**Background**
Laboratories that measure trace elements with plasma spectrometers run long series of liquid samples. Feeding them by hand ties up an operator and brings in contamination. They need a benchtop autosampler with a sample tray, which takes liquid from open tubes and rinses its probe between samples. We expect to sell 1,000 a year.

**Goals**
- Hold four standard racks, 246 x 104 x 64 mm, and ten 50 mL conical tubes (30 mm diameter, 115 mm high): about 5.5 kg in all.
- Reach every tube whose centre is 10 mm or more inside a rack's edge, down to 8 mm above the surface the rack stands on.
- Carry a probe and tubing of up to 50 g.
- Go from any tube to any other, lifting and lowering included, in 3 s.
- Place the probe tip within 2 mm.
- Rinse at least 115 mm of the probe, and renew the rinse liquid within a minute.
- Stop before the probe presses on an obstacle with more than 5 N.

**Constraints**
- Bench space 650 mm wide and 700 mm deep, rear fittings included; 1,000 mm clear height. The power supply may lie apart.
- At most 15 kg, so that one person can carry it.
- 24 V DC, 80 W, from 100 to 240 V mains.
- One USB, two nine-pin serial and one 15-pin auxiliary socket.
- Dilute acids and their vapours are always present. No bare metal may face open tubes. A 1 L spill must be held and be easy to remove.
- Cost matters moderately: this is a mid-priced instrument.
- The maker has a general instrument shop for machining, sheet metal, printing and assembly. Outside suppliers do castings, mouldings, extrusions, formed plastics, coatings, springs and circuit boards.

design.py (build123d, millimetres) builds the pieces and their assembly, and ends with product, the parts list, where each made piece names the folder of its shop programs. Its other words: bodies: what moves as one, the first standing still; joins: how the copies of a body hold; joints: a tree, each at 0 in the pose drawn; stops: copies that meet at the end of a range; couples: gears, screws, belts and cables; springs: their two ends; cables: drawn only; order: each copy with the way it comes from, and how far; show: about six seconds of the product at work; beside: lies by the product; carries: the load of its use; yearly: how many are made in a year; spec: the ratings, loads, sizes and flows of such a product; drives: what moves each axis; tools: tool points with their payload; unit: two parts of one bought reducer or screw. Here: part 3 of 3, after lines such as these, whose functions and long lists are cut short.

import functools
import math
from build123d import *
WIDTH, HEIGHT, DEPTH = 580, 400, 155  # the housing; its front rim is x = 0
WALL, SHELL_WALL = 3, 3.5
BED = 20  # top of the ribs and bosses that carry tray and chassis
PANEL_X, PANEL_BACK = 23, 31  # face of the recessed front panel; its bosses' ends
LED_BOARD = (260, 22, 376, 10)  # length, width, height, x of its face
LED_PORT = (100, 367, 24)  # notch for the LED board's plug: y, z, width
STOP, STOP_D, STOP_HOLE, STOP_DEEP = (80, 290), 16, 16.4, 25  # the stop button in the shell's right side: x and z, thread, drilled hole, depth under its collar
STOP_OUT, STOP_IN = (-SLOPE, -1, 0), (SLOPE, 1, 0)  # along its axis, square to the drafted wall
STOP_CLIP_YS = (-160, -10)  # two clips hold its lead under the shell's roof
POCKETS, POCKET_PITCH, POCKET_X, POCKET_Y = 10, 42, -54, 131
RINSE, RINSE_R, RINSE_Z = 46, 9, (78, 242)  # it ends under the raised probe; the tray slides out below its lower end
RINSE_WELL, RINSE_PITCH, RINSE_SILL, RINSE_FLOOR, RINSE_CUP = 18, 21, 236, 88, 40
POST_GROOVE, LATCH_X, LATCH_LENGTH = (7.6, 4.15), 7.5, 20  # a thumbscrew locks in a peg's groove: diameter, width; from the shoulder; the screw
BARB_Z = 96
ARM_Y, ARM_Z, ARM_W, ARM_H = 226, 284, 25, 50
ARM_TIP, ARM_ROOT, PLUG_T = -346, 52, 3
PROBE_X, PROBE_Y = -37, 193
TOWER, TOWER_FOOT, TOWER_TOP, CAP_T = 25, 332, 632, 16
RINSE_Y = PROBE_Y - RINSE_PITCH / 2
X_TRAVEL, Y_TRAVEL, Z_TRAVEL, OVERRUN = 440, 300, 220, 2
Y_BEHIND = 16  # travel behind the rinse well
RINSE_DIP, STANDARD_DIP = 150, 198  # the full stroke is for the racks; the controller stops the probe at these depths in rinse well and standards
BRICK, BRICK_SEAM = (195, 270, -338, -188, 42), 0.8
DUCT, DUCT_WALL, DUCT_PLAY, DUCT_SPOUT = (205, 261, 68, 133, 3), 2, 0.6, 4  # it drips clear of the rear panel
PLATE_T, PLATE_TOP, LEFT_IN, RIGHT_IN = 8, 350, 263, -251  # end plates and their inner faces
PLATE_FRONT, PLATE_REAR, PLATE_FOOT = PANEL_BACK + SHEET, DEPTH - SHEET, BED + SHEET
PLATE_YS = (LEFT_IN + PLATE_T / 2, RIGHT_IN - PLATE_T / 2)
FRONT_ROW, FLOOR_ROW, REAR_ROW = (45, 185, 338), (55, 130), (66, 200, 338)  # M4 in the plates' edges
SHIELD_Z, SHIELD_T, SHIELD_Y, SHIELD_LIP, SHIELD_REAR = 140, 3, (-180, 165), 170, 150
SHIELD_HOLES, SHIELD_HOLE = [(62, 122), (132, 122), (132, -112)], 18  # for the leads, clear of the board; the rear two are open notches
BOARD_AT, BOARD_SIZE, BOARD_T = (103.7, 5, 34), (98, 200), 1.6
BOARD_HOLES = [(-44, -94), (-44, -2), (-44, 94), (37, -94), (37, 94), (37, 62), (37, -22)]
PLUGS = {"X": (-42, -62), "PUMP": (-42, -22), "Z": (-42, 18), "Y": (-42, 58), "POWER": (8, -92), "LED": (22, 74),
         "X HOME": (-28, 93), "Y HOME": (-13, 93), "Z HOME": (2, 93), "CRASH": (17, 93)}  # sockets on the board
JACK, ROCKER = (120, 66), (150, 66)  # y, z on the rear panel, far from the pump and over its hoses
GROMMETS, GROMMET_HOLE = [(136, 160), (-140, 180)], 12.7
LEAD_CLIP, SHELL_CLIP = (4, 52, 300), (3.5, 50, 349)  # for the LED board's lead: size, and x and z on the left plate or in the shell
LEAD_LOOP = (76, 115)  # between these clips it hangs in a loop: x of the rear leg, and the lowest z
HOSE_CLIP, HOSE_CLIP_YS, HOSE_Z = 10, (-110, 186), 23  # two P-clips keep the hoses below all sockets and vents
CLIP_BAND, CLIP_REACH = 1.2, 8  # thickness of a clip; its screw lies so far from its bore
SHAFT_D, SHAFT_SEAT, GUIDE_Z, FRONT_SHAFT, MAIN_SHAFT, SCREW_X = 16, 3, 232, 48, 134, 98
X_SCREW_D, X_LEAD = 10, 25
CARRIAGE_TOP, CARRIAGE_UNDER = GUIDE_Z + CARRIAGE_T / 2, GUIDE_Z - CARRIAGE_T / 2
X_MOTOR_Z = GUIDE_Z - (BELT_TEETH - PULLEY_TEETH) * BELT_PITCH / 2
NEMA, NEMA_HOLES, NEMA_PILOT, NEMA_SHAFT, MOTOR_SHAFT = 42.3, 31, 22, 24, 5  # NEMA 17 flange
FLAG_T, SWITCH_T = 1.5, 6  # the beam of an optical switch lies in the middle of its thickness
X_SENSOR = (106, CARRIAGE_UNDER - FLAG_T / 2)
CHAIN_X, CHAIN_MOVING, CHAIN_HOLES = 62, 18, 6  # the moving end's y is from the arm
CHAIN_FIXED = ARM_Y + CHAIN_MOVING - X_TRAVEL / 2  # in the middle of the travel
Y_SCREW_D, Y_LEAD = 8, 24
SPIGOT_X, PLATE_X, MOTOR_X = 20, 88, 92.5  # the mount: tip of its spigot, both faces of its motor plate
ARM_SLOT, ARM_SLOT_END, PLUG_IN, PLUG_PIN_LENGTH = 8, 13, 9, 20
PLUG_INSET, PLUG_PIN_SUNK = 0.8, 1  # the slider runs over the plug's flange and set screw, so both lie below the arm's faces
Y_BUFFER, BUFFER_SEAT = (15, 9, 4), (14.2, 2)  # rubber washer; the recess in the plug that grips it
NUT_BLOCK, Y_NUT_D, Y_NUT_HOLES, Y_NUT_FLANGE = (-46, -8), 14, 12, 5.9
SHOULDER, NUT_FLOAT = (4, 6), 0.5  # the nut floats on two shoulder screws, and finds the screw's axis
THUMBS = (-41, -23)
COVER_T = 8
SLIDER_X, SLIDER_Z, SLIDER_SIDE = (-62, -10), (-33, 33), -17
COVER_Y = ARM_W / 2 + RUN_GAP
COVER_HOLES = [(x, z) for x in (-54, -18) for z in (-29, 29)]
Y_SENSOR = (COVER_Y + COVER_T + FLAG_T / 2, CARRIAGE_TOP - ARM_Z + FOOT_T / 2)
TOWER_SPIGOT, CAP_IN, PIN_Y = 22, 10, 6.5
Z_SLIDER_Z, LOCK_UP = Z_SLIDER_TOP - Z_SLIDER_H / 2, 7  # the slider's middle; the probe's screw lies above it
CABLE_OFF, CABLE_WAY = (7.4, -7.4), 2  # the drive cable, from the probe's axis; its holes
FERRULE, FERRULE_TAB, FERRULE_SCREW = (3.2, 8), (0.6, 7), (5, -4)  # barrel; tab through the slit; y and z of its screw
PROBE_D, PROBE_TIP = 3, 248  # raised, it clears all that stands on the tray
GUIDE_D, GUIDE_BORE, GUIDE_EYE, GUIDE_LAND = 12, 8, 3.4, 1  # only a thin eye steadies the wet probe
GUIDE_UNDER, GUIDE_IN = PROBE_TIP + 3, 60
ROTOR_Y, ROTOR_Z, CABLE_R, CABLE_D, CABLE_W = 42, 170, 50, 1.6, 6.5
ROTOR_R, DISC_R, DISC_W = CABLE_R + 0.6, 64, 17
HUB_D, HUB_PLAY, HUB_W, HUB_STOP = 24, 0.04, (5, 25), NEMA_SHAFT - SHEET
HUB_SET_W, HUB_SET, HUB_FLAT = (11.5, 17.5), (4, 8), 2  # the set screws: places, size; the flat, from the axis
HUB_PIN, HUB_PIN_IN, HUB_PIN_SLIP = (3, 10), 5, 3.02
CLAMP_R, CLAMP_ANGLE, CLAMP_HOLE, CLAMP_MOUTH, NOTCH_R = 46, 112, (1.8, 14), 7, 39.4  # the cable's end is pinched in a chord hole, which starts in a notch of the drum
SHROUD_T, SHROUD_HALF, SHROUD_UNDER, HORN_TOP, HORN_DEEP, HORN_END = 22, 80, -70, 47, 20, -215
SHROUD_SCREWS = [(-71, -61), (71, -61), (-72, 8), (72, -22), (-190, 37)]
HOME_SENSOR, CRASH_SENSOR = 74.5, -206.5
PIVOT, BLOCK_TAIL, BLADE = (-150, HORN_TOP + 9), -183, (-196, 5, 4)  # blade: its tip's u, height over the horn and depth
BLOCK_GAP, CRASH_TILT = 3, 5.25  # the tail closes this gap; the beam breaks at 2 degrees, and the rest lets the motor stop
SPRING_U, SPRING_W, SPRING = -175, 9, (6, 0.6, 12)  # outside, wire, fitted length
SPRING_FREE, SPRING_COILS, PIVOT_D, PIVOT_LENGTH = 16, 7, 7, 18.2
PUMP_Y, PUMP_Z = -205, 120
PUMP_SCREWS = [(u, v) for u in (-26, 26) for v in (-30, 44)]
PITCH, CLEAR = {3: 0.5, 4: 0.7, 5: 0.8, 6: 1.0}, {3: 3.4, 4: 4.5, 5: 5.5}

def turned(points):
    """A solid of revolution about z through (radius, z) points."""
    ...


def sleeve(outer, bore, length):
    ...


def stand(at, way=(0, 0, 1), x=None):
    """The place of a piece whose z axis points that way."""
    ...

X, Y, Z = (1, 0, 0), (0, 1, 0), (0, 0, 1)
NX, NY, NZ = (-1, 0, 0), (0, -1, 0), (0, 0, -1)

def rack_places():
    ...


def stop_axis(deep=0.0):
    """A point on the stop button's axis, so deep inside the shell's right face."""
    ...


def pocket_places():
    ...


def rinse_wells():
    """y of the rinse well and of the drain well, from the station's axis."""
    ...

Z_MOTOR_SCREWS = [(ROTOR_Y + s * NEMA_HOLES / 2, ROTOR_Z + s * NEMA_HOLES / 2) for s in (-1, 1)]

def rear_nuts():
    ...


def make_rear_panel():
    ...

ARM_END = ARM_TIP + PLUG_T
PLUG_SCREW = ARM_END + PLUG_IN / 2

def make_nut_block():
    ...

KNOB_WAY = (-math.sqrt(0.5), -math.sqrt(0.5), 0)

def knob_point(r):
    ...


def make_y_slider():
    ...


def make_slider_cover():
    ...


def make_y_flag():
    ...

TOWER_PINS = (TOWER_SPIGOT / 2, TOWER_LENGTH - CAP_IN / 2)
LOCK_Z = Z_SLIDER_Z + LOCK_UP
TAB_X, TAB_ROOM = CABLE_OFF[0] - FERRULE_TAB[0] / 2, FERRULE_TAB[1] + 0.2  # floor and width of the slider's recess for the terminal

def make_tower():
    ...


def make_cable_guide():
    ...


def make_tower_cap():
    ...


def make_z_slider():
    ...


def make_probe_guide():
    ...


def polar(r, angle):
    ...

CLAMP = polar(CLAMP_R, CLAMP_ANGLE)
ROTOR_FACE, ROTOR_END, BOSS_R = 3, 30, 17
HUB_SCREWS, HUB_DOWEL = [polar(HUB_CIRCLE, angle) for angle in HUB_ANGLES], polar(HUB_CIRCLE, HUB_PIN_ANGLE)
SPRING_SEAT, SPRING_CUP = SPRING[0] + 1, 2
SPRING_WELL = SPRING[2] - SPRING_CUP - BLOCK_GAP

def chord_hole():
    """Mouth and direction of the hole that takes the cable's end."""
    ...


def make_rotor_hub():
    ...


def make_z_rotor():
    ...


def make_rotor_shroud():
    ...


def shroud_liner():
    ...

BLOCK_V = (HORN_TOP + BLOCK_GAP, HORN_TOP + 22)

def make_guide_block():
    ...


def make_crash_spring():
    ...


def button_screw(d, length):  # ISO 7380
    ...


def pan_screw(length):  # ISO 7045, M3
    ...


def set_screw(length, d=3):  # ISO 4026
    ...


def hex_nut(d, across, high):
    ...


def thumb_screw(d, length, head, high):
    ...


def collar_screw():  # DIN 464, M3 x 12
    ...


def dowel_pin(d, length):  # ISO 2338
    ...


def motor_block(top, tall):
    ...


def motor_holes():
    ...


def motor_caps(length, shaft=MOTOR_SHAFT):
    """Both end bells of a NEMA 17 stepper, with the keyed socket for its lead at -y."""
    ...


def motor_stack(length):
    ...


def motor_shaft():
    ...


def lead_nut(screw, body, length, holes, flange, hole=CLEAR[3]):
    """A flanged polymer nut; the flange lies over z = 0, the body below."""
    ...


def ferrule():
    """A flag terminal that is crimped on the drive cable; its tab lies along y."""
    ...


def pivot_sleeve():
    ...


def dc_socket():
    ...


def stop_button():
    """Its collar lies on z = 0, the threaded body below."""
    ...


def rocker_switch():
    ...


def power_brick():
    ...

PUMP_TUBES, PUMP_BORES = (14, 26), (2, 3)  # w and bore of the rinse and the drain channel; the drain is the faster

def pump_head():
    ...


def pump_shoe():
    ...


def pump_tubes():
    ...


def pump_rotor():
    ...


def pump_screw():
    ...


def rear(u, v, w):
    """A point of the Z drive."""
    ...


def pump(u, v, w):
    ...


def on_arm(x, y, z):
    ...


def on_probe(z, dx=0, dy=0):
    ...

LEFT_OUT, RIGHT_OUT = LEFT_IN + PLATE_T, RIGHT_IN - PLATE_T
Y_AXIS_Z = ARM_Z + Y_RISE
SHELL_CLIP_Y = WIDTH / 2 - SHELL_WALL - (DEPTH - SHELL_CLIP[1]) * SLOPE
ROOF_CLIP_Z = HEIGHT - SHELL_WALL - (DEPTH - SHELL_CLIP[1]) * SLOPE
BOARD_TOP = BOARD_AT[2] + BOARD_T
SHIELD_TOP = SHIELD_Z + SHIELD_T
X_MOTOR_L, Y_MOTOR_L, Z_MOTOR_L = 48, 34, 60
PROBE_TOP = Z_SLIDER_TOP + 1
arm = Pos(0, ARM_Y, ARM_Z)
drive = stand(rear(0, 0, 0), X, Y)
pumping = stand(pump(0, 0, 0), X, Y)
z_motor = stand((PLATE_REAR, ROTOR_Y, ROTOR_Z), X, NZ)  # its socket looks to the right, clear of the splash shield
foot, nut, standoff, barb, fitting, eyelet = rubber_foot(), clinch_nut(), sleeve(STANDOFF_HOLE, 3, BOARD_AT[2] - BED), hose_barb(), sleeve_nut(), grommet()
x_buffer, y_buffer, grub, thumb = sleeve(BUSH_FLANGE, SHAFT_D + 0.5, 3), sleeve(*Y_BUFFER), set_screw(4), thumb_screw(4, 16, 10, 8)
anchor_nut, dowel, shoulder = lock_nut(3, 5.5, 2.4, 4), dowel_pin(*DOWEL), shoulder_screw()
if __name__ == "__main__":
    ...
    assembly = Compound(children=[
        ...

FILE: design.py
        stand(on_arm(PLUG_SCREW, 0, PLUG_PIN_SUNK - ARM_H / 2), NZ) * set_screw(PLUG_PIN_LENGTH),  # Plug screw-1
        *[stand((x, ARM_Y, Y_AXIS_Z), way) * y_buffer for x, way in ((SPIGOT_X, NX), (ARM_END + PLUG_IN - BUFFER_SEAT[1], X))],  # Y buffer
        arm * make_nut_block(),  # Nut block-1
        stand((NUT_BLOCK[1] + SHOULDER[1] - Y_NUT_FLANGE, ARM_Y, Y_AXIS_Z), X, Z) * lead_nut(Y_SCREW_D, Y_NUT_D, 20, Y_NUT_HOLES, Y_NUT_FLANGE, SHOULDER[0] + 2 * NUT_FLOAT),  # Y nut-1
        *[stand((NUT_BLOCK[1], ARM_Y, Y_AXIS_Z + s * Y_NUT_HOLES), X) * shoulder for s in (-1, 1)],  # Y nut screw
        arm * make_y_slider(),  # Y slider-1
        stand(on_arm(0, COVER_Y, 0), Y, Z) * make_slider_cover(),  # Slider cover-1
        stand(on_arm(0, COVER_Y + COVER_T, 0), Y, Z) * make_y_flag(),  # Y flag-1
        *[stand(on_arm(x, COVER_Y + COVER_T + FLAG_T * (x > PROBE_X), z), Y) * pan_screw(16) for x, z in COVER_HOLES],  # Slider screw
        *[Pos(on_arm(x, 0, SLIDER_Z[1])) * thumb for x in THUMBS],  # Slider thumbscrew
        Pos(on_probe(GUIDE_UNDER)) * make_probe_guide(),  # Probe guide-1
        stand(on_arm(*knob_point(GUIDE_D / 2 + 16)), KNOB_WAY) * thumb_screw(4, 16, 16, 9),  # Guide knob-1
        Pos(on_probe(TOWER_FOOT)) * make_tower(),  # Tower-1
        Pos(on_probe(TOWER_FOOT, *CABLE_OFF)) * make_cable_guide(),  # Cable guide-1
        Pos(on_probe(TOWER_TOP - CAP_T)) * make_tower_cap(),  # Tower cap-1
        *[stand(on_probe(TOWER_FOOT + z, x, y), way) * pan_screw(8) for z, x, y, way in [(z, TOWER / 2, PIN_Y, X) for z in TOWER_PINS] + [(TOWER_PINS[0], -PIN_Y, TOWER / 2, Y)]],  # Tower screw
        *[Pos(on_probe(TOWER_TOP, *CABLE_OFF)) * fitting, Pos(rear(-CABLE_R, BLOCK_V[1], CABLE_W)) * fitting],  # Sleeve nut
        Pos(on_probe(Z_SLIDER_Z)) * make_z_slider(),  # Z slider-1
        Pos(on_probe(Z_SLIDER_Z + FERRULE_SCREW[1], *CABLE_OFF)) * ferrule(),  # Ferrule-1
        stand(on_probe(Z_SLIDER_Z + FERRULE_SCREW[1], TAB_X + FERRULE_TAB[0], FERRULE_SCREW[0]), X) * pan_screw(8),  # Ferrule screw-1
        Pos(on_probe(PROBE_TIP)) * sleeve(PROBE_D, 0.5, PROBE_TOP - PROBE_TIP),  # Probe-1
        stand(on_probe(LOCK_Z, 0, -PROBE_D / 2 - 10), NY) * pan_screw(10),  # Probe screw-1
        Location() * make_rear_panel(),  # Rear panel-1
        *[stand((PLATE_REAR, y, z), NX) * nut for y, z in rear_nuts()],  # Rear nut
        *[stand((DEPTH, y, z), X) * button_screw(4, 12) for y in PLATE_YS for z in REAR_ROW],  # Rear screw
        z_motor * motor_caps(Z_MOTOR_L),  # Z motor-1
        z_motor * motor_stack(Z_MOTOR_L),  # Z motor stack-1
        z_motor * Rot(0, 0, 90) * motor_shaft(),  # Z motor shaft-1
        *[stand((DEPTH, y, z), X) * button_screw(3, 6) for y, z in Z_MOTOR_SCREWS],  # Z motor screw
        drive * make_z_rotor(),  # Z rotor-1
        drive * make_rotor_hub(),  # Rotor hub-1
        *[Pos(rear(0, HUB_FLAT + HUB_SET[1], w)) * set_screw(HUB_SET[1], HUB_SET[0]) for w in HUB_SET_W],  # Hub screw
        stand(rear(*HUB_DOWEL, HUB_W[1] - HUB_PIN_IN), X) * dowel_pin(*HUB_PIN),  # Hub dowel-1
        *[stand(rear(u, v, ROTOR_END), X) * button_screw(3, 12) for u, v in HUB_SCREWS],  # Rotor screw
        stand(rear(*CLAMP, CABLE_W + CABLE_D / 2 + 12), X) * collar_screw(),  # Cable clamp-1
        drive * make_rotor_shroud(),  # Rotor shroud-1
        drive * shroud_liner(),  # Shroud liner-1
        *[stand(rear(u, v, SHROUD_T), X) * button_screw(4, 30) for u, v in SHROUD_SCREWS],  # Shroud screw
        drive * make_guide_block(),  # Guide block-1
        stand(rear(*PIVOT, 0), X) * pivot_sleeve(),  # Pivot sleeve-1
        stand(rear(*PIVOT, PIVOT_LENGTH + 1.5), X) * button_screw(4, 25),  # Pivot screw-1
        Pos(rear(SPRING_U, HORN_TOP - SPRING_WELL, SPRING_W)) * make_crash_spring(),  # Crash spring-1
        pumping * pump_head(),  # Pump head-1
        pumping * motor_block(0, Y_MOTOR_L),  # Pump motor-1
        pumping * pump_shoe(),  # Pump shoe-1
        pumping * pump_tubes(),  # Pump tubes-1
        pumping * pump_rotor(),  # Pump rotor-1
        stand(pump(-66, 33, 30), NY) * pump_screw(),  # Pump knob-1
        *[stand(pump(u, v, 4), X) * button_screw(4, 8) for u, v in PUMP_SCREWS],  # Pump screw
        *[stand((DEPTH, y, z), X) * eyelet for y, z in GROMMETS],  # Grommet
        stand((DEPTH, *JACK), X, Z) * dc_socket(),  # Power socket-1
        stand((PLATE_REAR, *JACK), NX, Y) * hex_nut(12, 14, 4),  # Power socket nut-1
        stand((DEPTH, *ROCKER), X, Y) * rocker_switch(),  # Power switch-1
        stand(stop_axis(), STOP_OUT) * stop_button(),  # Stop button-1
        stand(stop_axis(SHELL_WALL), STOP_IN, Z) * hex_nut(STOP_D, 19, 3),  # Stop nut-1
        stand((DEPTH + 2, *JACK), X) * turned([(0, -9.5), (2.75, -9.5), (2.75, 0), (5, 0), (5, 18), (2.5, 30), (0, 30)]),  # Power plug-1
        Pos((BRICK[0] + BRICK[1]) / 2, (BRICK[2] + BRICK[3]) / 2, 0) * power_brick(),  # Power supply-1
    ])


# ======================================================================== product
def copies(name, count, first=1):
    return [f"{name}-{k}" for k in range(first, first + count)]


def ones(*names):
    return [f"{name}-1" for name in names]


def made(name, material, finish, **more):
    return {name: {"folder": name.lower().replace(" ", "_"), "material": material, "finish": finish, **more}}


def unit(name, material, finish, grams, *threads, **more):
    return {"bought": name, "material": material, "finish": finish, "grams": grams, **({"threads": list(threads)} if threads else {}), **more}


def thread(male, d, start, end, pitch=None):
    return {"male": male, "d": d, "pitch": pitch or PITCH[d], "from": list(start), "to": list(end)}


def plastic_screw(kind, d, length, finish, grams, material="PEEK"):
    return unit(f"{material} {kind} M{d}x{length}", material, finish, grams, thread(True, d, (0, 0, 0), (0, 0, -length)))


def stepper(axis, name, grams):
    holes = [thread(False, 3, (x, y, 0), (x, y, -4.5)) for x, y in motor_holes()]
    return {f"{axis} motor": unit(name, "die-cast aluminium", "aluminium", 53, *holes), f"{axis} motor stack": unit(name, "laminated steel", "black paint", grams)}


def put(names, way=None, travel=None, **more):
    step = {"put": [names] if isinstance(names, str) else names, **more}
    return {**step, "from": list(way), "travel": travel} if way else step


def group(name, *steps):
    return {"group": name, "steps": list(steps)}


def hinge(name, on, at, axis, **more):
    return {"name": name, "type": "hinge", "on": on, "moves": name, "at": list(at), "axis": list(axis), **more}


def cable(d, finish, *points, body="frame"):
    """Each point is (x, y, z) or (body, (x, y, z)); a direction may follow the point in the second form."""
    full = [p if isinstance(p[0], str) else (body, p) for p in points]
    through = []
    for k, (on, at, *way) in enumerate(full):
        before, after = Vector(full[max(k - 1, 0)][1]), Vector(full[min(k + 1, len(full) - 1)][1])
        mean = sum((v.normalized() for v in (Vector(at) - before, after - Vector(at)) if v.length), Vector())
        through.append([on, list(at), list(way[0]) if way else [round(v, 3) for v in mean.normalized()]])
    return {"d": d, "finish": finish, "through": through}


def plug(name, up=8):
    return (BOARD_AT[0] + PLUGS[name][0], BOARD_AT[1] + PLUGS[name][1], BOARD_TOP + up)


def into(name, up=30):
    """The last two points of a lead that comes down into its socket on the main board."""
    return ("frame", plug(name, up), NZ), ("frame", plug(name), NZ)


ARCH = [((174, -10, 410), (0.14, 0.08, 1)), ((190, -1, 520), (0.14, 0.09, 1)), ((198, 5, 580), (0.11, 0.11, 1)), ((200, 14, 680), (-0.08, 0.04, 1)),
        ((169, 20, 795), (-0.45, 0.12, 0.9)), ((74, 60, 866), (-0.8, 0.6, 0))]


def arch(side=0.0):
    """The loop from the guide block to the tower; side moves it along y."""
    return [("frame", (x, y + side, z), way) for (x, y, z), way in [(rear(-CABLE_R, BLOCK_V[1] + 52, CABLE_W), Z), *ARCH]]


def tie(at, way):
    """A band that keeps the sample tube by the sleeve."""
    return cable(8, WHITE, *[("frame", tuple(round(v, 1) for v in Vector(at) + Vector(way) * s), way) for s in (-6, 6)])


def slack(x, y, z, s):
    """A service loop under the splash shield, by which the rear panel stands off for plugging; s is the side of its bight."""
    return [("frame", (x + 18, y - 18 * s, z), (0, s, 0)), ("frame", (x, y, z), NX), ("frame", (x - 18, y - 18 * s, z), (0, -s, 0))]


def chain(side=0.0):
    """The energy chain's way from the carriage to the splash shield; side moves it along x."""
    x = CHAIN_X + side
    return [("X carriage", (x, ARM_Y + CHAIN_MOVING - 13, CHAIN_HIGH), NY), ("frame", (x, CHAIN_TURN, CHAIN_HIGH), NY), ("frame", (x, CHAIN_TURN - CHAIN_R, CHAIN_LOW + CHAIN_R), NZ),
            ("frame", (x, CHAIN_TURN, CHAIN_LOW), Y), ("frame", (x, CHAIN_FIXED - 13, CHAIN_LOW), Y)]


def under_carriage(side):
    return [("X carriage", (100, ARM_Y + 27, CHAIN_HIGH - 11 - side), NX), ("X carriage", (CHAIN_X + 10, ARM_Y + 28 - side, CHAIN_HIGH - 11 - side), (-1, -0.5, 0.1))]


def through_shield(side):
    x, y = SHIELD_HOLES[0]
    return [("frame", (CHAIN_X + side, CHAIN_FIXED + 14, CHAIN_LOW + 3), Y), ("frame", (x + side, y - 20, CHAIN_LOW + 6), Y), ("frame", (x + 1.5 * side, y - 2, SHIELD_Z - 2), NZ)]


def down_hole(k, dx, dy):
    return ("frame", (SHIELD_HOLES[k][0] + dx, SHIELD_HOLES[k][1] + dy, SHIELD_Z), NZ)


def to_board(side):
    """A supply lead's service loop, and its way along the rear panel to the POWER plug; side moves it along x."""
    x, y, z = plug("POWER")
    return [("frame", (116, 176, 64), Y), ("frame", (96 + side, 194 - side, 60), NX), ("frame", (80 + side, 170, 56), NY), (110, 136 + side, 53), ("frame", (136 + side, 96, 54), NY),
            ("frame", (136 + side, y + 60, 58), NY), (x + 8 + side, y + 16, z + 28), ("frame", (x + side, y, z + 14), NZ), ("frame", (x + side, y, z), NZ)]


def hose(v, w, drop, side, z, well):
    """From a barb of the pump straight down at y = drop, under the sockets, and up through the duct at a side and a height to a well."""
    x, y, low = DEPTH + w, DUCT_Y + side, HOSE_Z + math.copysign(HOSE_CLIP / 4, v)
    first, last = [("frame", (HOSE_X, clip, low), Y) for clip in HOSE_CLIP_YS]
    return cable(5, "clear PVC hose", ("frame", pump(43, v, w), Y), ("frame", (x, drop, PUMP_Z + v - 24), NZ), ("frame", (x - w / 3, drop, low + 28), NZ), first,
                 ("frame", (HOSE_X, BOARD_AT[1], low - 8), Y), last, ("frame", (DEPTH + 22, y, z - 24), Z), ("frame", (DEPTH - 2, y, z), NX), ("frame", (PANEL_X + 6, y, z), NX),
                 ("frame", (13, (y + RINSE_Y + well) / 2, z), NY), ("frame", (PROBE_X + RINSE / 2 + 11, RINSE_Y + well, BARB_Z), NX))


Z_RANGE, ROTOR_RATIO = [-Z_TRAVEL - OVERRUN, OVERRUN], math.degrees(1 / CABLE_R)
TOWER_IN = (-0.12, 0.12, -1)
WRAP = [rear(*chord_hole()[0])] + [rear(*polar(CABLE_R, a), CABLE_W) for a in range(CLAMP_ANGLE + 328, 180, -20)]
CHAIN_HIGH, CHAIN_LOW = CARRIAGE_UNDER - FLAG_T - 7, SHIELD_TOP + 7
CHAIN_R = (CHAIN_HIGH - CHAIN_LOW) / 2
CHAIN_TURN = CHAIN_FIXED - 16
LEAD_Y, HOSE_X = LEFT_OUT + CLIP_BAND + LEAD_CLIP[0] / 2, DEPTH + CLIP_BAND + HOSE_CLIP / 2
LOOP_Y, LOOP_R = round(SHELL_CLIP_Y - CLIP_BAND - SHELL_CLIP[0] / 2, 1), (LEAD_LOOP[0] - SHELL_CLIP[1]) / 2
DUCT_Y, BRICK_X = (DUCT[0] + DUCT[1]) / 2, (BRICK[0] + BRICK[1]) / 2
WHITE, BLACK, ACETAL = "#e9eae6 plastic", "#1b1c1d plastic", "acetal (POM)"
ANODISED = "#202122 anodised aluminium"
LAMINATE, STEPPER = "phenolic laminate", "hybrid stepper motor 1.8 deg, NEMA 17 flange, {} long, with plug socket, {} N m, {} A"

X_MOTOR, Z_MOTOR = STEPPER.format(X_MOTOR_L, 0.55, 1.4), STEPPER.format(Z_MOTOR_L, 0.65, 1.5)
X_SET = "lead screw 10 x 25, stainless, with flanged polymer nut"
Y_SET = STEPPER.format(Y_MOTOR_L, 0.26, 1) + ", thrust bearings for 60 N, its shaft a lead screw 8 x 24, stainless, with flanged polymer nut"
PUMP = "peristaltic pump, 2 channels, tubes 2 x 4 and 3 x 5, with stepper motor 24 V 0.26 N m"
SUPPLY = "desk power supply, fused, class II, 100-240 V to 24 V 3.3 A 80 W, DC plug 5.5 x 2.5"
SOCKET = "panel power jack for a 5.5 x 2.5 plug, M12 x 1 with nut, 24 V 5 A"
STOP_SET = "latching stop button, red, head 30, M16 x 1 with nut, 25 deep under its collar, one opening contact 24 V DC 1 A"
STANDARD = {"TAPPING 2.2x6.5": ["LED screw"], "TAPPING 3.5x19": ["Cover screw"], "TAPPING 3.5x13": ["Foot screw"],
            "ISO7380 M3x6": ["Board screw", "Z motor screw"], "ISO7380 M4x8": ["Shield screw", "Pump screw"],
            "ISO7380 M4x12": ["Wall screw", "Plate screw", "Rear screw"], "ISO7380 M4x16": ["Mount screw"],
            "ISO7380 M4x10": ["Clip screw", "Arm screw"], "ISO7380 M4x20": ["Post screw", "Rear foot screw"], "ISO7380 M4x25": ["Pivot screw"], "ISO7380 M4x30": ["Shroud screw"],
            "ISO4762 M3x8": ["Cap screw", "Y motor screw"], "ISO4762 M3x10": ["Anchor screw"], "ISO4762 M5x16": ["Shaft screw"],
            "ISO4762 M3x12": ["X motor screw", "X nut screw", "Chain screw", "Switch screw"],
            "ISO4026 M3x4": ["Pulley screw"], "ISO4026 M4x8": ["Hub screw"], "ISO7380 M3x12": ["Rotor screw"],  # all three go into metal, with medium threadlocker
            "ISO10511 M3": ["Anchor nut"], "ISO7040 M8": ["Bearing nut"], "ISO2338 4x16": ["Mount dowel"], "ISO2338 3x10": ["Hub dowel"],
            "CLINCH M4": ["Floor nut", "Shield nut", "Rear nut"], "STANDOFF M3x14": ["Standoff"], "BEARING 608": ["Bearing outer ring", "Bearing inner ring"]}

product = {
    "name": "Benchtop three-axis autosampler",
    "yearly": 1000,
    "pieces": {
        **made("Base", "PC-ABS", WHITE), **made("Base rim", "PC-ABS", WHITE), **made("Shell", "PC-ABS", WHITE), **made("Front panel", "PC-ABS", WHITE),
        **made("Display band", "PC", "#121316 plastic"), **made("Spill tray", "PP", WHITE), **made("Standards holder", "PP", WHITE),
        **made("Rinse station", "PP", "#e4e7de plastic"), **made("Rinse post", "PP", WHITE),
        **made("Chassis", "aluminium 5052-H32", "black paint"), **made("Rear panel", "aluminium 5052-H32", "black paint"),
        **made("Left plate", "aluminium 6061-T6", ANODISED), **made("Right plate", "aluminium 6061-T6", ANODISED),
        **made("Bearing cap", "aluminium 5052-H32", ANODISED), **made("X flag", "aluminium 5052-H32", ANODISED),
        **made("Guide shaft", "stainless steel 303", "stainless steel"), **made("Splash shield", "ABS", BLACK), **made("Hose duct", "PVC", "#3a3c3b plastic"),
        **made("Main board", "FR4", "green plastic"), **made("LED board", "FR4", "green plastic"),
        **made("X carriage", "aluminium 6061-T6", ANODISED), **made("Arm mount", "aluminium 6061-T6", ANODISED),
        **made("Arm", "aluminium 6063-T6", "#1b1c1d paint"), **made("Tower", LAMINATE, BLACK), **made("Cable guide", LAMINATE, BLACK),
        **made("Arm plug", ACETAL, BLACK), **made("Nut block", ACETAL, BLACK),
        **made("Y slider", ACETAL, BLACK), **made("Slider cover", ACETAL, BLACK), **made("Y flag", ACETAL, BLACK),
        **made("Tower cap", ACETAL, BLACK), **made("Z slider", ACETAL, BLACK), **made("Probe guide", "PTFE", WHITE),
        **made("Z rotor", ACETAL, BLACK), **made("Rotor shroud", ACETAL, WHITE), **made("Guide block", ACETAL, BLACK),  # what breaks a beam is black
        **made("Rotor hub", "aluminium 6061-T6", ANODISED), **made("Crash spring", "stainless steel 304", "stainless steel"),
        **{name: {"bought": size} for size, names in STANDARD.items() for name in names},
        **stepper("X", X_MOTOR, 313), **stepper("Y", Y_SET, 163), **stepper("Z", Z_MOTOR, 443),
        "X motor shaft": unit(X_MOTOR, "stainless steel 303", "ground steel", 4), "Z motor shaft": unit(Z_MOTOR, "stainless steel 303", "ground steel", 4),
        "X screw": unit(X_SET, "stainless steel 304", "stainless steel", 290, thread(True, 8, (0, 0, LEFT_OUT - 1), (0, 0, LEFT_IN + 19), 1.25)),
        "X nut": unit(X_SET, ACETAL, BLACK, 12),
        "Y screw": unit(Y_SET, "stainless steel 304", "stainless steel", 150), "Y nut": unit(Y_SET, ACETAL, BLACK, 6),
        "Y nut screw": unit("shoulder screw 4 x 6, M3, stainless", "stainless steel 304", "stainless steel", 1.8, thread(True, 3, (0, 0, 0), (0, 0, -7))),
        "Shroud liner": unit("PTFE guide strip 9.7 x 2.5, ISO 10766, cut to length", "PTFE", WHITE, 15),
        "Motor pulley": unit("timing pulley GT2, 20 teeth, 6 mm belt, bore 5", "aluminium 6061", "aluminium", 6, thread(False, 3, (0, 2.5, 3.5), (0, 8, 3.5))),
        "Screw pulley": unit("timing pulley GT2, 20 teeth, 6 mm belt, bore 8", "aluminium 6061", "aluminium", 5, thread(False, 3, (0, 4, 3.5), (0, 8, 3.5))),
        "Belt": unit("timing belt round-tooth 2 mm, 6 wide, endless, 158 long, 79 teeth", "rubber", "black rubber", 1.2, flexible=True),
        "Bush": unit("flanged plain bush 16 x 18 x 17, flange 24, plastic", "filled pa6 with solid lubricant", "dark grey plastic", 1.6),
        "X buffer": unit("self-adhesive rubber washer 16.5 x 24 x 3", "rubber EPDM", "black rubber", 0.9),
        "Y buffer": unit("rubber washer 9 x 15 x 4", "rubber EPDM", "black rubber", 0.5),
        "Chain end": unit("energy chain end bracket with strain relief, 10 x 10 inside", "PA6-GF30", BLACK, 2),
        "Optical switch": unit("slotted optical sensor 5 V, gap 3.4", "PC", BLACK, 2),
        "Foot": unit("rubber foot 20 x 10, screw hole M4, 9 kg", "rubber", "black rubber", 3.4),
        "Hose barb": unit("hose barb fitting M5 x 10 with captive sealing ring, hose 3.2 mm, straight, PP", "PP", WHITE, 0.4, thread(True, 5, (0, 0, 0), (0, 0, -10))),
        "Lead clip": unit("nylon P-clip 4 mm, 10 wide, M4, black", "PA6", BLACK, 0.5), "Hose clip": unit("nylon P-clip 10 mm, 10 wide, M4, black", "PA6", BLACK, 0.9),
        "Shell clip": unit("self-adhesive nylon cable clip 16 x 12 for a 3.5 mm lead", "PA6", WHITE, 0.4),
        "Plug screw": plastic_screw("set screw", 3, PLUG_PIN_LENGTH, BLACK, 0.2), "Tower screw": plastic_screw("pan head screw", 3, 8, BLACK, 0.1),
        "Probe screw": plastic_screw("pan head screw", 3, 10, BLACK, 0.1), "Slider screw": plastic_screw("pan head screw", 3, 16, BLACK, 0.2),
        "Ferrule screw": plastic_screw("pan head screw", 3, 8, BLACK, 0.1), "Station thumbscrew": plastic_screw("thumb screw", 4, LATCH_LENGTH, WHITE, 0.8, "PP"),
        "Slider thumbscrew": plastic_screw("thumb screw", 4, 16, WHITE, 0.9, "PA6"), "Guide knob": plastic_screw("thumb screw", 4, 16, "#2f7fd0 plastic", 2.1, "PA6"),
        "Cable clamp": unit("knurled thumb screw M3 x 12, with collar, head 12 x 7.5", "stainless steel 303", "stainless steel", 3.8, thread(True, 3, (0, 0, 0), (0, 0, -12))),
        "Sleeve nut": unit("PEEK tube fitting M6 for 4.5 mm tube", "PEEK", BLACK, 1, thread(True, 6, (0, 0, 0), (0, 0, -8))),
        "Ferrule": unit("crimp flag terminal for 1.6 mm rod, eye M3", "stainless steel 316", "stainless steel", 0.8),
        "Probe": unit(f"sample probe, carbon tube in PFA, {PROBE_D} x {PROBE_TOP - PROBE_TIP}, bore 0.5", "PTFE", "#d9dad4 plastic", 4.6),  # PTFE stands for PFA on carbon
        "Pivot sleeve": unit("flanged spacer sleeve 7 x 4.2 x 18.2, flange 11", "stainless steel 303", "stainless steel", 4.5),
        "Pump head": unit(PUMP, "PPS-GF40", BLACK, 75, thread(False, 5, (-33, 33, 30), (-24, 33, 30))), "Pump motor": unit(PUMP, "laminated steel", "black paint", 220),
        "Pump shoe": unit(PUMP, ACETAL, WHITE, 25), "Pump tubes": unit(PUMP, "TPE", "#e8dfb8 plastic", 3, tube=5), "Pump rotor": unit(PUMP, "stainless steel 303", "stainless steel", 45),
        "Pump knob": unit(PUMP, "PA6", BLACK, 5, thread(True, 5, (0, 0, 0), (0, 0, -57))),
        "Grommet": unit("nylon snap bushing, hole 12.7, bore 9.5", "PA6", BLACK, 0.7, flexible=True),
        "Power socket": unit(SOCKET, "PA6-GF30", BLACK, 2.6, thread(True, 12, (0, 0, 0), (0, 0, -14), 1)),
        "Power socket nut": unit(SOCKET, "brass", "nickel", 2, thread(False, 12, (0, 0, 0), (0, 0, 4), 1)),
        "Power switch": unit("rectangular rocker switch 21 x 15, cut-out 19.2 x 13, 1-pole, 6 A", "PA6", BLACK, 3.7),
        "Stop button": unit(STOP_SET, "PA6", "#c4161c plastic", 15, thread(True, STOP_D, (0, 0, 0), (0, 0, -STOP_DEEP), 1)),
        "Stop nut": unit(STOP_SET, "PA6", BLACK, 0.4, thread(False, STOP_D, (0, 0, 0), (0, 0, 3), 1)),
        "Head cap": unit("cap for an M4 button-head screw, with hexagon plug 2.5, PP", "PP", BLACK, 0.1),
        "Power plug": unit("DC plug 5.5 x 2.5, moulded on its lead", "PVC", BLACK, 5), "Power supply": unit(SUPPLY, "PC V0", BLACK, 480),
    },
    "bodies": {
        "frame": ["Base-1"],
        "X carriage": ones("X carriage", "X nut", "X flag", "Arm mount", "Y motor", "Y motor stack", "Arm", "Arm plug", "Plug screw") + ["Chain end-2", "Optical switch-2", "Switch screw-2"]
        + copies("Bush", 3) + copies("X nut screw", 2) + copies("Chain screw", 2) + copies("Mount screw", 4) + copies("Y motor screw", 2) + copies("Arm screw", 4) + copies("Head cap", 4) + copies("Y buffer", 2) + copies("Mount dowel", 2),
        "X screw": ones("X screw", "Bearing nut", "Screw pulley") + ["Pulley screw-2"] + copies("Bearing inner ring", 2),
        "X motor": ones("X motor shaft", "Motor pulley", "Pulley screw"),
        "Y screw": ["Y screw-1"],
        "Y slider": ones("Y slider", "Nut block", "Y nut", "Slider cover", "Y flag", "Probe guide", "Guide knob", "Tower", "Cable guide", "Tower cap", "Sleeve nut")
        + copies("Y nut screw", 2) + copies("Slider screw", 4) + copies("Slider thumbscrew", 2) + copies("Tower screw", 3),
        "Z slider": ones("Z slider", "Ferrule", "Ferrule screw", "Probe", "Probe screw"),
        "Z rotor": ones("Z rotor", "Z motor shaft", "Rotor hub", "Hub dowel", "Cable clamp") + copies("Hub screw", 2) + copies("Rotor screw", 3),
        "guide block": ["Guide block-1", "Sleeve nut-2"],
        "pump": ["Pump rotor-1"],
    },
    "joins": [["Base rim-1", "Base-1", "glue"], ["Display band-1", "Shell-1", "glue"], ["Hose duct-1", "Front panel-1", "glue"], *[[c, "Shell-1", "glue"] for c in copies("Shell clip", 3)],
              ["Cable guide-1", "Tower-1", "glue"],  # a fillet of epoxy along the corner
              ["Spill tray-1", "Base-1", "rests"], ["Standards holder-1", "Spill tray-1", "rests"],
              *[[c, "Chassis-1", "press"] for c in copies("Floor nut", 4) + copies("Shield nut", 3) + copies("Standoff", len(BOARD_HOLES))],
              *[[c, "Rear panel-1", "press"] for c in copies("Rear nut", len(rear_nuts()))], *[[c, "Rear panel-1", "snap"] for c in copies("Grommet", 2) + ["Power switch-1"]],
              *[[c, "X carriage-1", "press"] for c in copies("Bush", 3) + copies("Mount dowel", 2)], ["Hub dowel-1", "Rotor hub-1", "press"], *[[f"Head cap-{k}", f"Arm screw-{k}", "press"] for k in range(1, 5)],
              ["X buffer-1", "Left plate-1", "glue"], ["X buffer-2", "Right plate-1", "glue"], ["Y buffer-1", "Arm mount-1", "glue"], ["Y buffer-2", "Arm plug-1", "press"],
              ["Power plug-1", "Power socket-1", "press"]],  # the socket's spring contact holds the plug
    "joints": [
        {"name": "X", "type": "slide", "on": "frame", "moves": "X carriage", "at": [MAIN_SHAFT, ARM_Y, GUIDE_Z], "axis": Y, "range": [-X_TRAVEL - OVERRUN, OVERRUN]},
        {"name": "Y", "type": "slide", "on": "X carriage", "moves": "Y slider", "at": on_arm(PROBE_X, 0, 0), "axis": X, "range": [Y_BEHIND - Y_TRAVEL - OVERRUN, Y_BEHIND + OVERRUN]},
        {"name": "Z", "type": "slide", "on": "Y slider", "moves": "Z slider", "at": on_probe(LOCK_Z), "axis": Z, "range": Z_RANGE},
        hinge("X screw", "frame", (SCREW_X, 0, GUIDE_Z), Y), hinge("X motor", "frame", (SCREW_X, RIGHT_IN, X_MOTOR_Z), Y),
        hinge("Y screw", "X carriage", (MOTOR_X, ARM_Y, Y_AXIS_Z), X), hinge("Z rotor", "frame", rear(0, 0, 0), X, range=[z * ROTOR_RATIO for z in Z_RANGE]),
        hinge("pump", "frame", pump(0, 0, 20), X),
        hinge("guide block", "frame", rear(*PIVOT, 9), X, range=[0, CRASH_TILT], holds_by="load"),
    ],
    "stops": [{"joint": "X", "at": OVERRUN, "between": ["Bush-1", "X buffer-1"]}, {"joint": "X", "at": -X_TRAVEL - OVERRUN, "between": ["Bush-2", "X buffer-2"]},
              {"joint": "Y", "at": Y_BEHIND + OVERRUN, "between": ["Y nut-1", "Y buffer-1"]}, {"joint": "Y", "at": Y_BEHIND - Y_TRAVEL - OVERRUN, "between": ["Nut block-1", "Y buffer-2"]},
              {"joint": "Z", "at": OVERRUN, "between": ["Z slider-1", "Tower cap-1"]}, {"joint": "Z", "at": -Z_TRAVEL - OVERRUN, "between": ["Z slider-1", "Y slider-1"]},
              {"joint": "guide block", "at": 0, "between": ["Guide block-1", "Rotor shroud-1"]}, {"joint": "guide block", "at": CRASH_TILT, "between": ["Guide block-1", "Rotor shroud-1"]}],
    "couples": [{"follows": "X screw", "drive": "X", "ratio": -360 / X_LEAD, "between": ["X screw-1", "X nut-1"], "unit": True},
                {"follows": "X motor", "drive": "X screw", "between": ["Motor pulley-1", "Screw pulley-1"], "belt": "Belt-1"},
                {"follows": "Y screw", "drive": "Y", "ratio": -360 / Y_LEAD, "between": ["Y screw-1", "Y nut-1"], "unit": True},
                {"follows": "Z rotor", "drive": "Z", "ratio": ROTOR_RATIO, "cable": True}],
    "springs": [{"copy": "Crash spring-1", "from": ["frame", rear(SPRING_U, HORN_TOP - SPRING_WELL, SPRING_W)], "to": ["guide block", rear(SPRING_U, BLOCK_V[0] + SPRING_CUP, SPRING_W)]}],
    # Peak is the holding torque, and rated a third of it on the screws and half on rotor and pump; the screws pass on 70%,
    # and the cable, which slides on PTFE round the rotor and in its lined sleeve, 56%.
    "drives": [{"joint": "X", "by": ["X motor-1", "X motor shaft-1"], "rated": 32, "peak": 96, "speed": 330},
               {"joint": "Y", "by": ["Y motor-1", "Y screw-1"], "rated": 15, "peak": 47, "speed": 411},
               {"joint": "Z", "by": ["Z motor-1", "Z motor shaft-1"], "rated": 3.6, "peak": 7.3, "speed": 476},
               {"joint": "pump", "by": ["Pump motor-1", "Pump rotor-1"], "rated": 0.13, "peak": 0.26, "speed": 1600}],  # 0.3 mL a turn, 80 mL/min
    "tools": [{"on": "Probe-1", "at": on_probe(PROBE_TIP), "payload_kg": 0.05}],
    # 24 V, 3.3 A: desk supply, barrel socket, rocker switch, POWER plug, 2.5 A slow fuse in a holder, contact of the stop relay, four motor drivers.
    # Stop button: its closed contact feeds the relay's coil, by way of the LED board and plug LED; the controller reads the coil's voltage.
    # The controller runs X and Y only while the Z home switch shows the probe up.
    # Mains ends in the supply, so the frame has no earth wire.
    # 5 V, 0.5 A: converter on the main board; controller, memory, serial driver, four optical switches, LED board.
    # X motor (1.4 A): driver U1, plug X.  Pump (1 A): U2, plug PUMP.  Z motor (1.5 A): U3, plug Z.  Y motor (1 A): U4, plug Y, through the energy chain.
    # Optical switches 1 to 4: plugs X HOME, Y HOME (through the chain), Z HOME and CRASH (through the grommets).  LED board: plug LED.
    "cables": [
        cable(CABLE_D, "#b9a27c plastic", ("Z rotor", WRAP[0]), *WRAP[1:], ("frame", rear(-CABLE_R, 0, CABLE_W), Z), ("guide block", rear(-CABLE_R, BLOCK_V[1] + 12, CABLE_W), Z), *arch(),
              ("Y slider", on_probe(TOWER_TOP + 12, *CABLE_OFF), TOWER_IN), ("Y slider", on_probe(TOWER_TOP, *CABLE_OFF), NZ), ("Z slider", on_probe(Z_SLIDER_Z + FERRULE_SCREW[1] + FERRULE[1] / 2, *CABLE_OFF), NZ)),
        cable(4.5, BLACK, ("guide block", rear(-CABLE_R, BLOCK_V[1] + 12, CABLE_W), Z), *arch(), ("Y slider", on_probe(TOWER_TOP + 12, *CABLE_OFF), TOWER_IN)),
        cable(1.6, "clear", *arch(3.2), ("Y slider", on_probe(TOWER_TOP + 12), TOWER_IN), ("Y slider", on_probe(TOWER_TOP - 4), NZ), ("Z slider", on_probe(PROBE_TOP), NZ)),
        # it runs through a spiral wrap and two loose ties
        cable(9, BLACK, *arch(0.9)[1:3]), *[tie(at, way) for _, at, way in arch(0.9)[3:5]],
        # energy chain, and the leads of the Y motor and the Y switch that run through it
        cable(11, BLACK, *chain()),
        cable(4, "grey plastic", ("X carriage", (MOTOR_X + 29, ARM_Y + 26, Y_AXIS_Z), Y), (121, ARM_Y + 32, Y_AXIS_Z - 14), ("X carriage", (116, ARM_Y + 28, CARRIAGE_TOP), NZ),
              ("X carriage", (116, ARM_Y + 28, CARRIAGE_UNDER - 2), NZ), *under_carriage(2), *chain(2), *through_shield(2), *into("Y"), body="X carriage"),
        cable(2.5, "grey plastic", ("X carriage", on_arm(ARM_ROOT - 3, Y_SENSOR[0] + 5.2, Y_SENSOR[1] + 4), Y), (62, ARM_Y + 30, CARRIAGE_TOP + 8), (100, ARM_Y + 29, CARRIAGE_TOP + 7),
              ("X carriage", (112, ARM_Y + 26, GUIDE_Z + 8), NZ), ("X carriage", (112, ARM_Y + 26, CARRIAGE_UNDER - 2), NZ), *under_carriage(-2), *chain(-2), *through_shield(-2), *into("Y HOME"), body="X carriage"),
        # fixed motors and switches
        cable(4, "grey plastic", ("frame", (SCREW_X + 26, RIGHT_IN + X_MOTOR_L - 4.5, X_MOTOR_Z), X), ("frame", (140, -198, 158), NZ), (112, -197, 144), (96, -180, 110), *into("X")),
        cable(4, "grey plastic", ("frame", (DEPTH - Y_MOTOR_L + 5, PUMP_Y + NEMA / 2, PUMP_Z), Y), (112, -120, 116), *slack(84, 70, 112, 1), (62, 0, 100), *into("PUMP")),
        cable(4, "grey plastic", ("frame", (PLATE_REAR - Z_MOTOR_L + 4.5, ROTOR_Y - NEMA / 2 - 5, ROTOR_Z), NY), (116, -85, 166),
              down_hole(2, -4, 0), (120, -80, 104), *slack(94, 110, 98, 1), (66, 48, 88), *into("Z")),
        cable(2.5, "grey plastic", ("frame", (X_SENSOR[0] + 2, LEFT_IN - 3, X_SENSOR[1] - 5.2), NZ), (112, 258, 185), (112, 195, 150), (100, 180, 110), *into("X HOME")),
        cable(2.5, "grey plastic", ("frame", rear(HOME_SENSOR + 4.5, 3, DISC_W), Y), ("frame", (DEPTH + 4, *GROMMETS[0]), NX), ("frame", (PLATE_REAR - 4, *GROMMETS[0]), NX),
              down_hole(1, 0, 0), (134, 95, 92), *slack(118, 20, 84, -1), (102, 82, 82), *into("Z HOME")),
        cable(2.5, "grey plastic", ("frame", rear(CRASH_SENSOR - 4.5, HORN_TOP + 3, DISC_W), NY), ("frame", rear(HORN_END - 10, HORN_TOP - 12, DISC_W), NZ), (DEPTH + 16, -162, 186),
              ("frame", (DEPTH + 4, *GROMMETS[1]), NX), ("frame", (PLATE_REAR - 4, *GROMMETS[1]), NX), down_hole(2, 3, 0), (138, -60, 122), *slack(122, 170, 120, 1), (112, 118, 96), *into("CRASH")),
        # The LED board's lead hangs in a loop of 485 between shell and left plate, away from the carriage; lifting the shell clear takes 400 of it.
        cable(3.5, "grey plastic", ("frame", (LED_BOARD[3] + BOARD_T + 6, LED_PORT[0], LED_PORT[1] + 4), X), ("frame", (PANEL_X + 4, *LED_PORT[:2]), X),
              ("frame", (SHELL_CLIP[1], LED_PORT[0] + 26, LED_PORT[1] + 2), Y), ("frame", (SHELL_CLIP[1], LOOP_Y - 24, SHELL_CLIP[2] + 28), Y),
              ("frame", (SHELL_CLIP[1], LOOP_Y, SHELL_CLIP[2] + 4), NZ), ("frame", (SHELL_CLIP[1], LOOP_Y, LEAD_LOOP[1] + LOOP_R), NZ),
              ("frame", (SHELL_CLIP[1] + LOOP_R, LOOP_Y, LEAD_LOOP[1]), X), ("frame", (LEAD_LOOP[0], LOOP_Y, LEAD_LOOP[1] + LOOP_R), Z),
              ("frame", (LEAD_LOOP[0], LEAD_Y + 3, LEAD_CLIP[2] + 8), Z), ("frame", ((LEAD_LOOP[0] + LEAD_CLIP[1]) / 2, LEAD_Y + 1, LEAD_CLIP[2] + 20), NX),
              ("frame", (LEAD_CLIP[1], LEAD_Y, LEAD_CLIP[2] + 8), NZ), ("frame", (LEAD_CLIP[1], LEAD_Y, LEAD_CLIP[2] - 8), NZ),
              ("frame", (64, LEAD_Y, GUIDE_Z + 10), NZ), ("frame", (64, LEAD_Y + 1, 190), NZ), ("frame", (68, 260, 172), NY), (88, 200, 150), (110, 178, 105), *into("LED")),
        # The stop button's lead stays in the shell, and runs under its roof to the LED board.
        cable(3.5, "grey plastic", ("frame", (STOP[0], stop_axis(21)[1], STOP[1] + STOP_D / 2), Z), ("frame", (72, -267, 346), Z), ("frame", (58, -232, 384), Y),
              *[("frame", (SHELL_CLIP[1], y, ROOF_CLIP_Z - CLIP_BAND - SHELL_CLIP[0] / 2), Y) for y in STOP_CLIP_YS], ("frame", (46, 62, 382), Y),
              ("frame", (PANEL_X + 4, LED_PORT[0] - 8, LED_PORT[1] + 4), NX), ("frame", (LED_BOARD[3] + BOARD_T + 6, LED_PORT[0] - 8, LED_PORT[1] + 4), NX)),
        # supply
        cable(2, "red plastic", ("frame", (DEPTH - 18.5, JACK[0] + 3, JACK[1]), NX), ("frame", (DEPTH - 30, JACK[0] + 13, JACK[1]), Y), ("frame", (DEPTH - 20, *ROCKER), X)),
        cable(2, "red plastic", ("frame", (DEPTH - 20, ROCKER[0] + 7, ROCKER[1]), NX), *to_board(-2)),
        cable(2, "black plastic", ("frame", (DEPTH - 18.5, JACK[0] - 3, JACK[1]), NX), ("frame", (112, JACK[0] + 22, 72), Y), *to_board(2)[1:]),
        cable(4, "black rubber", ("frame", (DEPTH + 32, *JACK), X), (220, JACK[0] - 14, 36), ("frame", (BRICK_X, JACK[0] - 90, 2), NY), ("frame", (BRICK_X, BRICK[3] + 90, 2), NY),
              ("frame", (BRICK_X, BRICK[3] + 14, BRICK[4] / 2), NY)),
        cable(6.5, "black rubber", ("frame", (BRICK_X + 12, BRICK[2] - 34, BRICK[4] / 2), NY), (268, -420, 18), ("frame", (275, -470, 3.3), (0, -1, -0.2))),
        # Rinse and drain hoses; what weeps from them drips off their low run onto the bench. Those of the user's rinse bottle and waste can go on the pump's two free barbs.
        hose(-18, PUMP_TUBES[0], -142, 6, 88, rinse_wells()[0]), hose(18, PUMP_TUBES[1], -136, -8, 104, rinse_wells()[1]),
    ],
    "order": [
        group("Y nut", put("Nut block-1"), put("Y nut-1", X, 25), put(copies("Y nut screw", 2), X, 15)),
        group("arm plug", put("Arm plug-1"), put("Y buffer-2", X, 5)),
        group("carriage", put("X carriage-1"), put("Bush-1", Y, 18), put(copies("Bush", 2, 2), NY, 18), put(ones("X nut", "X screw"), NY, 90), put(copies("X nut screw", 2), NY, 15),
              put("X flag-1", NZ, 5), put("Chain end-2", NZ, 5), put(copies("Chain screw", 2), NZ, 25), put(copies("Mount dowel", 2), Z, 10), put("Arm mount-1", Z, 10), put(copies("Mount screw", 4), Z, 65),
              put(ones("Y motor", "Y motor stack", "Y screw"), X, 445), put(copies("Y motor screw", 2), NX, 45), put("Optical switch-2", NX, 45), put("Switch screw-2", NX, 15), put("Y buffer-1", NX, 370),
              put("Arm-1", NX, 400), put(copies("Arm screw", 2), Z, 15), put(copies("Arm screw", 2, 3), NY, 15), put(copies("Head cap", 2), Z, 10), put(copies("Head cap", 2, 3), NY, 10), put("@Y nut", NX, 350), put("@arm plug", NX, 14), put("Plug screw-1", NZ, 22)),
        group("left plate", put("Left plate-1"), put(ones("Bearing outer ring", "Bearing inner ring"), Y, 10), put("Bearing cap-1", Y, 5), put(copies("Cap screw", 2), Y, 10),
              put("Optical switch-1", NY, 5), put("Switch screw-1", NY, 15), put("Lead clip-1", Y, 5), put("Clip screw-1", Y, 12), put("X buffer-1", NY, 5), put(copies("Guide shaft", 2), NY, 15), put(copies("Shaft screw", 2), Y, 20)),
        group("right plate", put("Right plate-1"), put(["Bearing outer ring-2", "Bearing inner ring-2"], NY, 10), put("Bearing cap-2", NY, 5), put(copies("Cap screw", 2, 3), NY, 10), put("X buffer-2", Y, 5),
              put(ones("X motor", "X motor stack", "X motor shaft"), Y, 28), put(copies("X motor screw", 4), NY, 15)),
        group("chassis", put("Chassis-1"), put(copies("Floor nut", 4), Z, 5), put(copies("Shield nut", 3), NX, 5), put(copies("Standoff", len(BOARD_HOLES)), NZ, 18),
              put("Main board-1", Z, 10), put(copies("Board screw", len(BOARD_HOLES)), Z, 10), put("Splash shield-1", X, 125), put(copies("Shield screw", 3), X, 10),
              put("Chain end-1", Z, 30), put(copies("Anchor screw", 2), Z, 30), put(copies("Anchor nut", 2), NZ, 6)),
        group("front", put("Front panel-1"), put("Hose duct-1", X, 8)),
        group("frame", put("@left plate"), put("@carriage", NY, 530), put("Bearing nut-1", Y, 10), put("@right plate", NY, 30), put(copies("Shaft screw", 2, 3), NY, 20),
              put(ones("Motor pulley", "Screw pulley"), NY, 20), put(copies("Pulley screw", 2), NX, 8),
              put("Belt-1", in_place="wound"),  # the endless belt is slipped over the pulleys before the motor is drawn tight in its slots
              put("@chassis", NX, 520), put(copies("Wall screw", 6), NX, 15), put(copies("Plate screw", 4), NZ, 15), put("@front", NX, 520),
              put(copies("Rinse post", 2), NX, 5), put(copies("Post screw", 2), X, 25)),
        group("shell", put("Shell-1"), put("Display band-1", NX, 5), put("LED board-1", X, 150), put(copies("LED screw", 2), X, 10), put("Shell clip-1", NY, 10),
              put(copies("Shell clip", 2, 2), NZ, 10), put("Stop button-1", STOP_OUT, 30), put("Stop nut-1", STOP_IN, 30)),
        group("shroud", put("Rotor shroud-1"), put("Shroud liner-1", NX, 12)),
        group("hub", put("Rotor hub-1"), put("Hub dowel-1", X, 8)),
        group("rear", put("Rear panel-1"), put(copies("Rear nut", len(rear_nuts())), NX, 5), put(copies("Hose clip", 2), X, 5), put(copies("Clip screw", 2, 2), X, 12), put(copies("Grommet", 2), X, 12), put("Power switch-1", X, 25), put("Power socket-1", X, 22), put("Power socket nut-1", NX, 20),
              put(ones("Z motor", "Z motor stack", "Z motor shaft"), NX, 28), put(copies("Z motor screw", 2), X, 10), put("@hub", X, 20), put(copies("Hub screw", 2), Z, 12),
              put("@shroud", X, 5), put(copies("Shroud screw", len(SHROUD_SCREWS)), X, 35),
              put("Z rotor-1", X, 30), put(copies("Rotor screw", 3), X, 15), put("Cable clamp-1", X, 15), put("Optical switch-3", Y, 15), put("Optical switch-4", Z, 10), put(copies("Switch screw", 2, 3), Z, 15),
              put("Crash spring-1", Z, 12), put("Guide block-1", Z, 10), put("Pivot sleeve-1", X, 22), put("Pivot screw-1", X, 28), put("Sleeve nut-2", Z, 15),
              put(ones("Pump head", "Pump motor", "Pump shoe", "Pump tubes", "Pump rotor", "Pump knob"), X, 40), put(copies("Pump screw", 4), X, 45)),
        group("rinse station", put("Rinse station-1"), put(copies("Hose barb", 2), X, 12)),
        group("Z slider", put("Z slider-1"), put("Ferrule-1", X, 8), put("Ferrule screw-1", X, 12)),
        group("tower tube", put("Tower-1"), put("Cable guide-1", Z, 290)),
        group("tower", put("Y slider-1"), put("Probe guide-1", NZ, 65), put("Guide knob-1", KNOB_WAY, 20), put("@tower tube", Z, 25), put("@Z slider", Z, 45), put("Probe-1", Z, 380), put("Probe screw-1", NY, 15),
              put("Tower cap-1", Z, 18), put(copies("Tower screw", 2), X, 10), put("Tower screw-3", Y, 10), put("Sleeve nut-1", Z, 15)),
        put("Base-1"), put("Base rim-1", Z, 45), put("@frame", Z, 50), put(copies("Foot", 8), NZ, 5), put(copies("Rear foot screw", 4) + copies("Foot screw", 4), NZ, 25),
        put("@rear", X, 70), put(copies("Rear screw", 6), X, 15), put("@shell", Z, 350), put(copies("Cover screw", 4), X, 150),  # the LED lead is plugged while the shell stands behind the frame
        put("@rinse station", NX, 16), put("Station thumbscrew-1", Y, 25),
        put("Spill tray-1", turn={"at": [-36, 0, BED], "axis": Y, "angle": 4.5}, path=[[0, 0, 3], [-18, 0, 0], [0, 0, 26], [-420, 0, 0]]),  # it lifts by its front edge
        put("Standards holder-1", path=[[0, 0, 30], [-120, 0, 0]]),
        put("@tower", path=[[0, -60, 0], [0, 0, 220]]), put("Slider cover-1", Y, 55), put("Y flag-1", NX, 340), put(copies("Slider screw", 4), Y, 20),
        put(copies("Slider thumbscrew", 2), Z, 20),
        put("Power supply-1", Z, 10), put("Power plug-1", X, 15),
    ],
    "show": [{"move": {"Z": -RINSE_DIP, "pump": 540}, "seconds": 0.5}, {"move": {"Z": 0, "pump": 1080}, "seconds": 0.5},
             {"move": {"X": pocket_places()[3][1] - PROBE_Y, "Y": POCKET_X - PROBE_X}, "seconds": 0.7}, {"move": {"Z": -STANDARD_DIP}, "seconds": 0.6}, {"move": {"Z": 0}, "seconds": 0.6},
             {"move": {"X": rack_places()[3][1] - PROBE_Y, "Y": -260}, "seconds": 0.8}, {"move": {"Z": -Z_TRAVEL}, "seconds": 0.65}, {"move": {"Z": 0}, "seconds": 0.65},
             {"move": {"X": 0, "Y": 0}, "seconds": 1.35}],
    "carries": [{"on": ["Spill tray-1"], "newtons": 55}],
    "beside": ["Power supply-1"],
    "spec": {"grams": 14000, "volts": 24, "watts": 80,
             "flows": [{"of": "water", "bar": 0.02, "in": [PROBE_X + RINSE / 2 + 10, PROBE_Y, BARB_Z], "out": on_probe(RINSE_SILL - 12), "bore": 1.8}]},
}
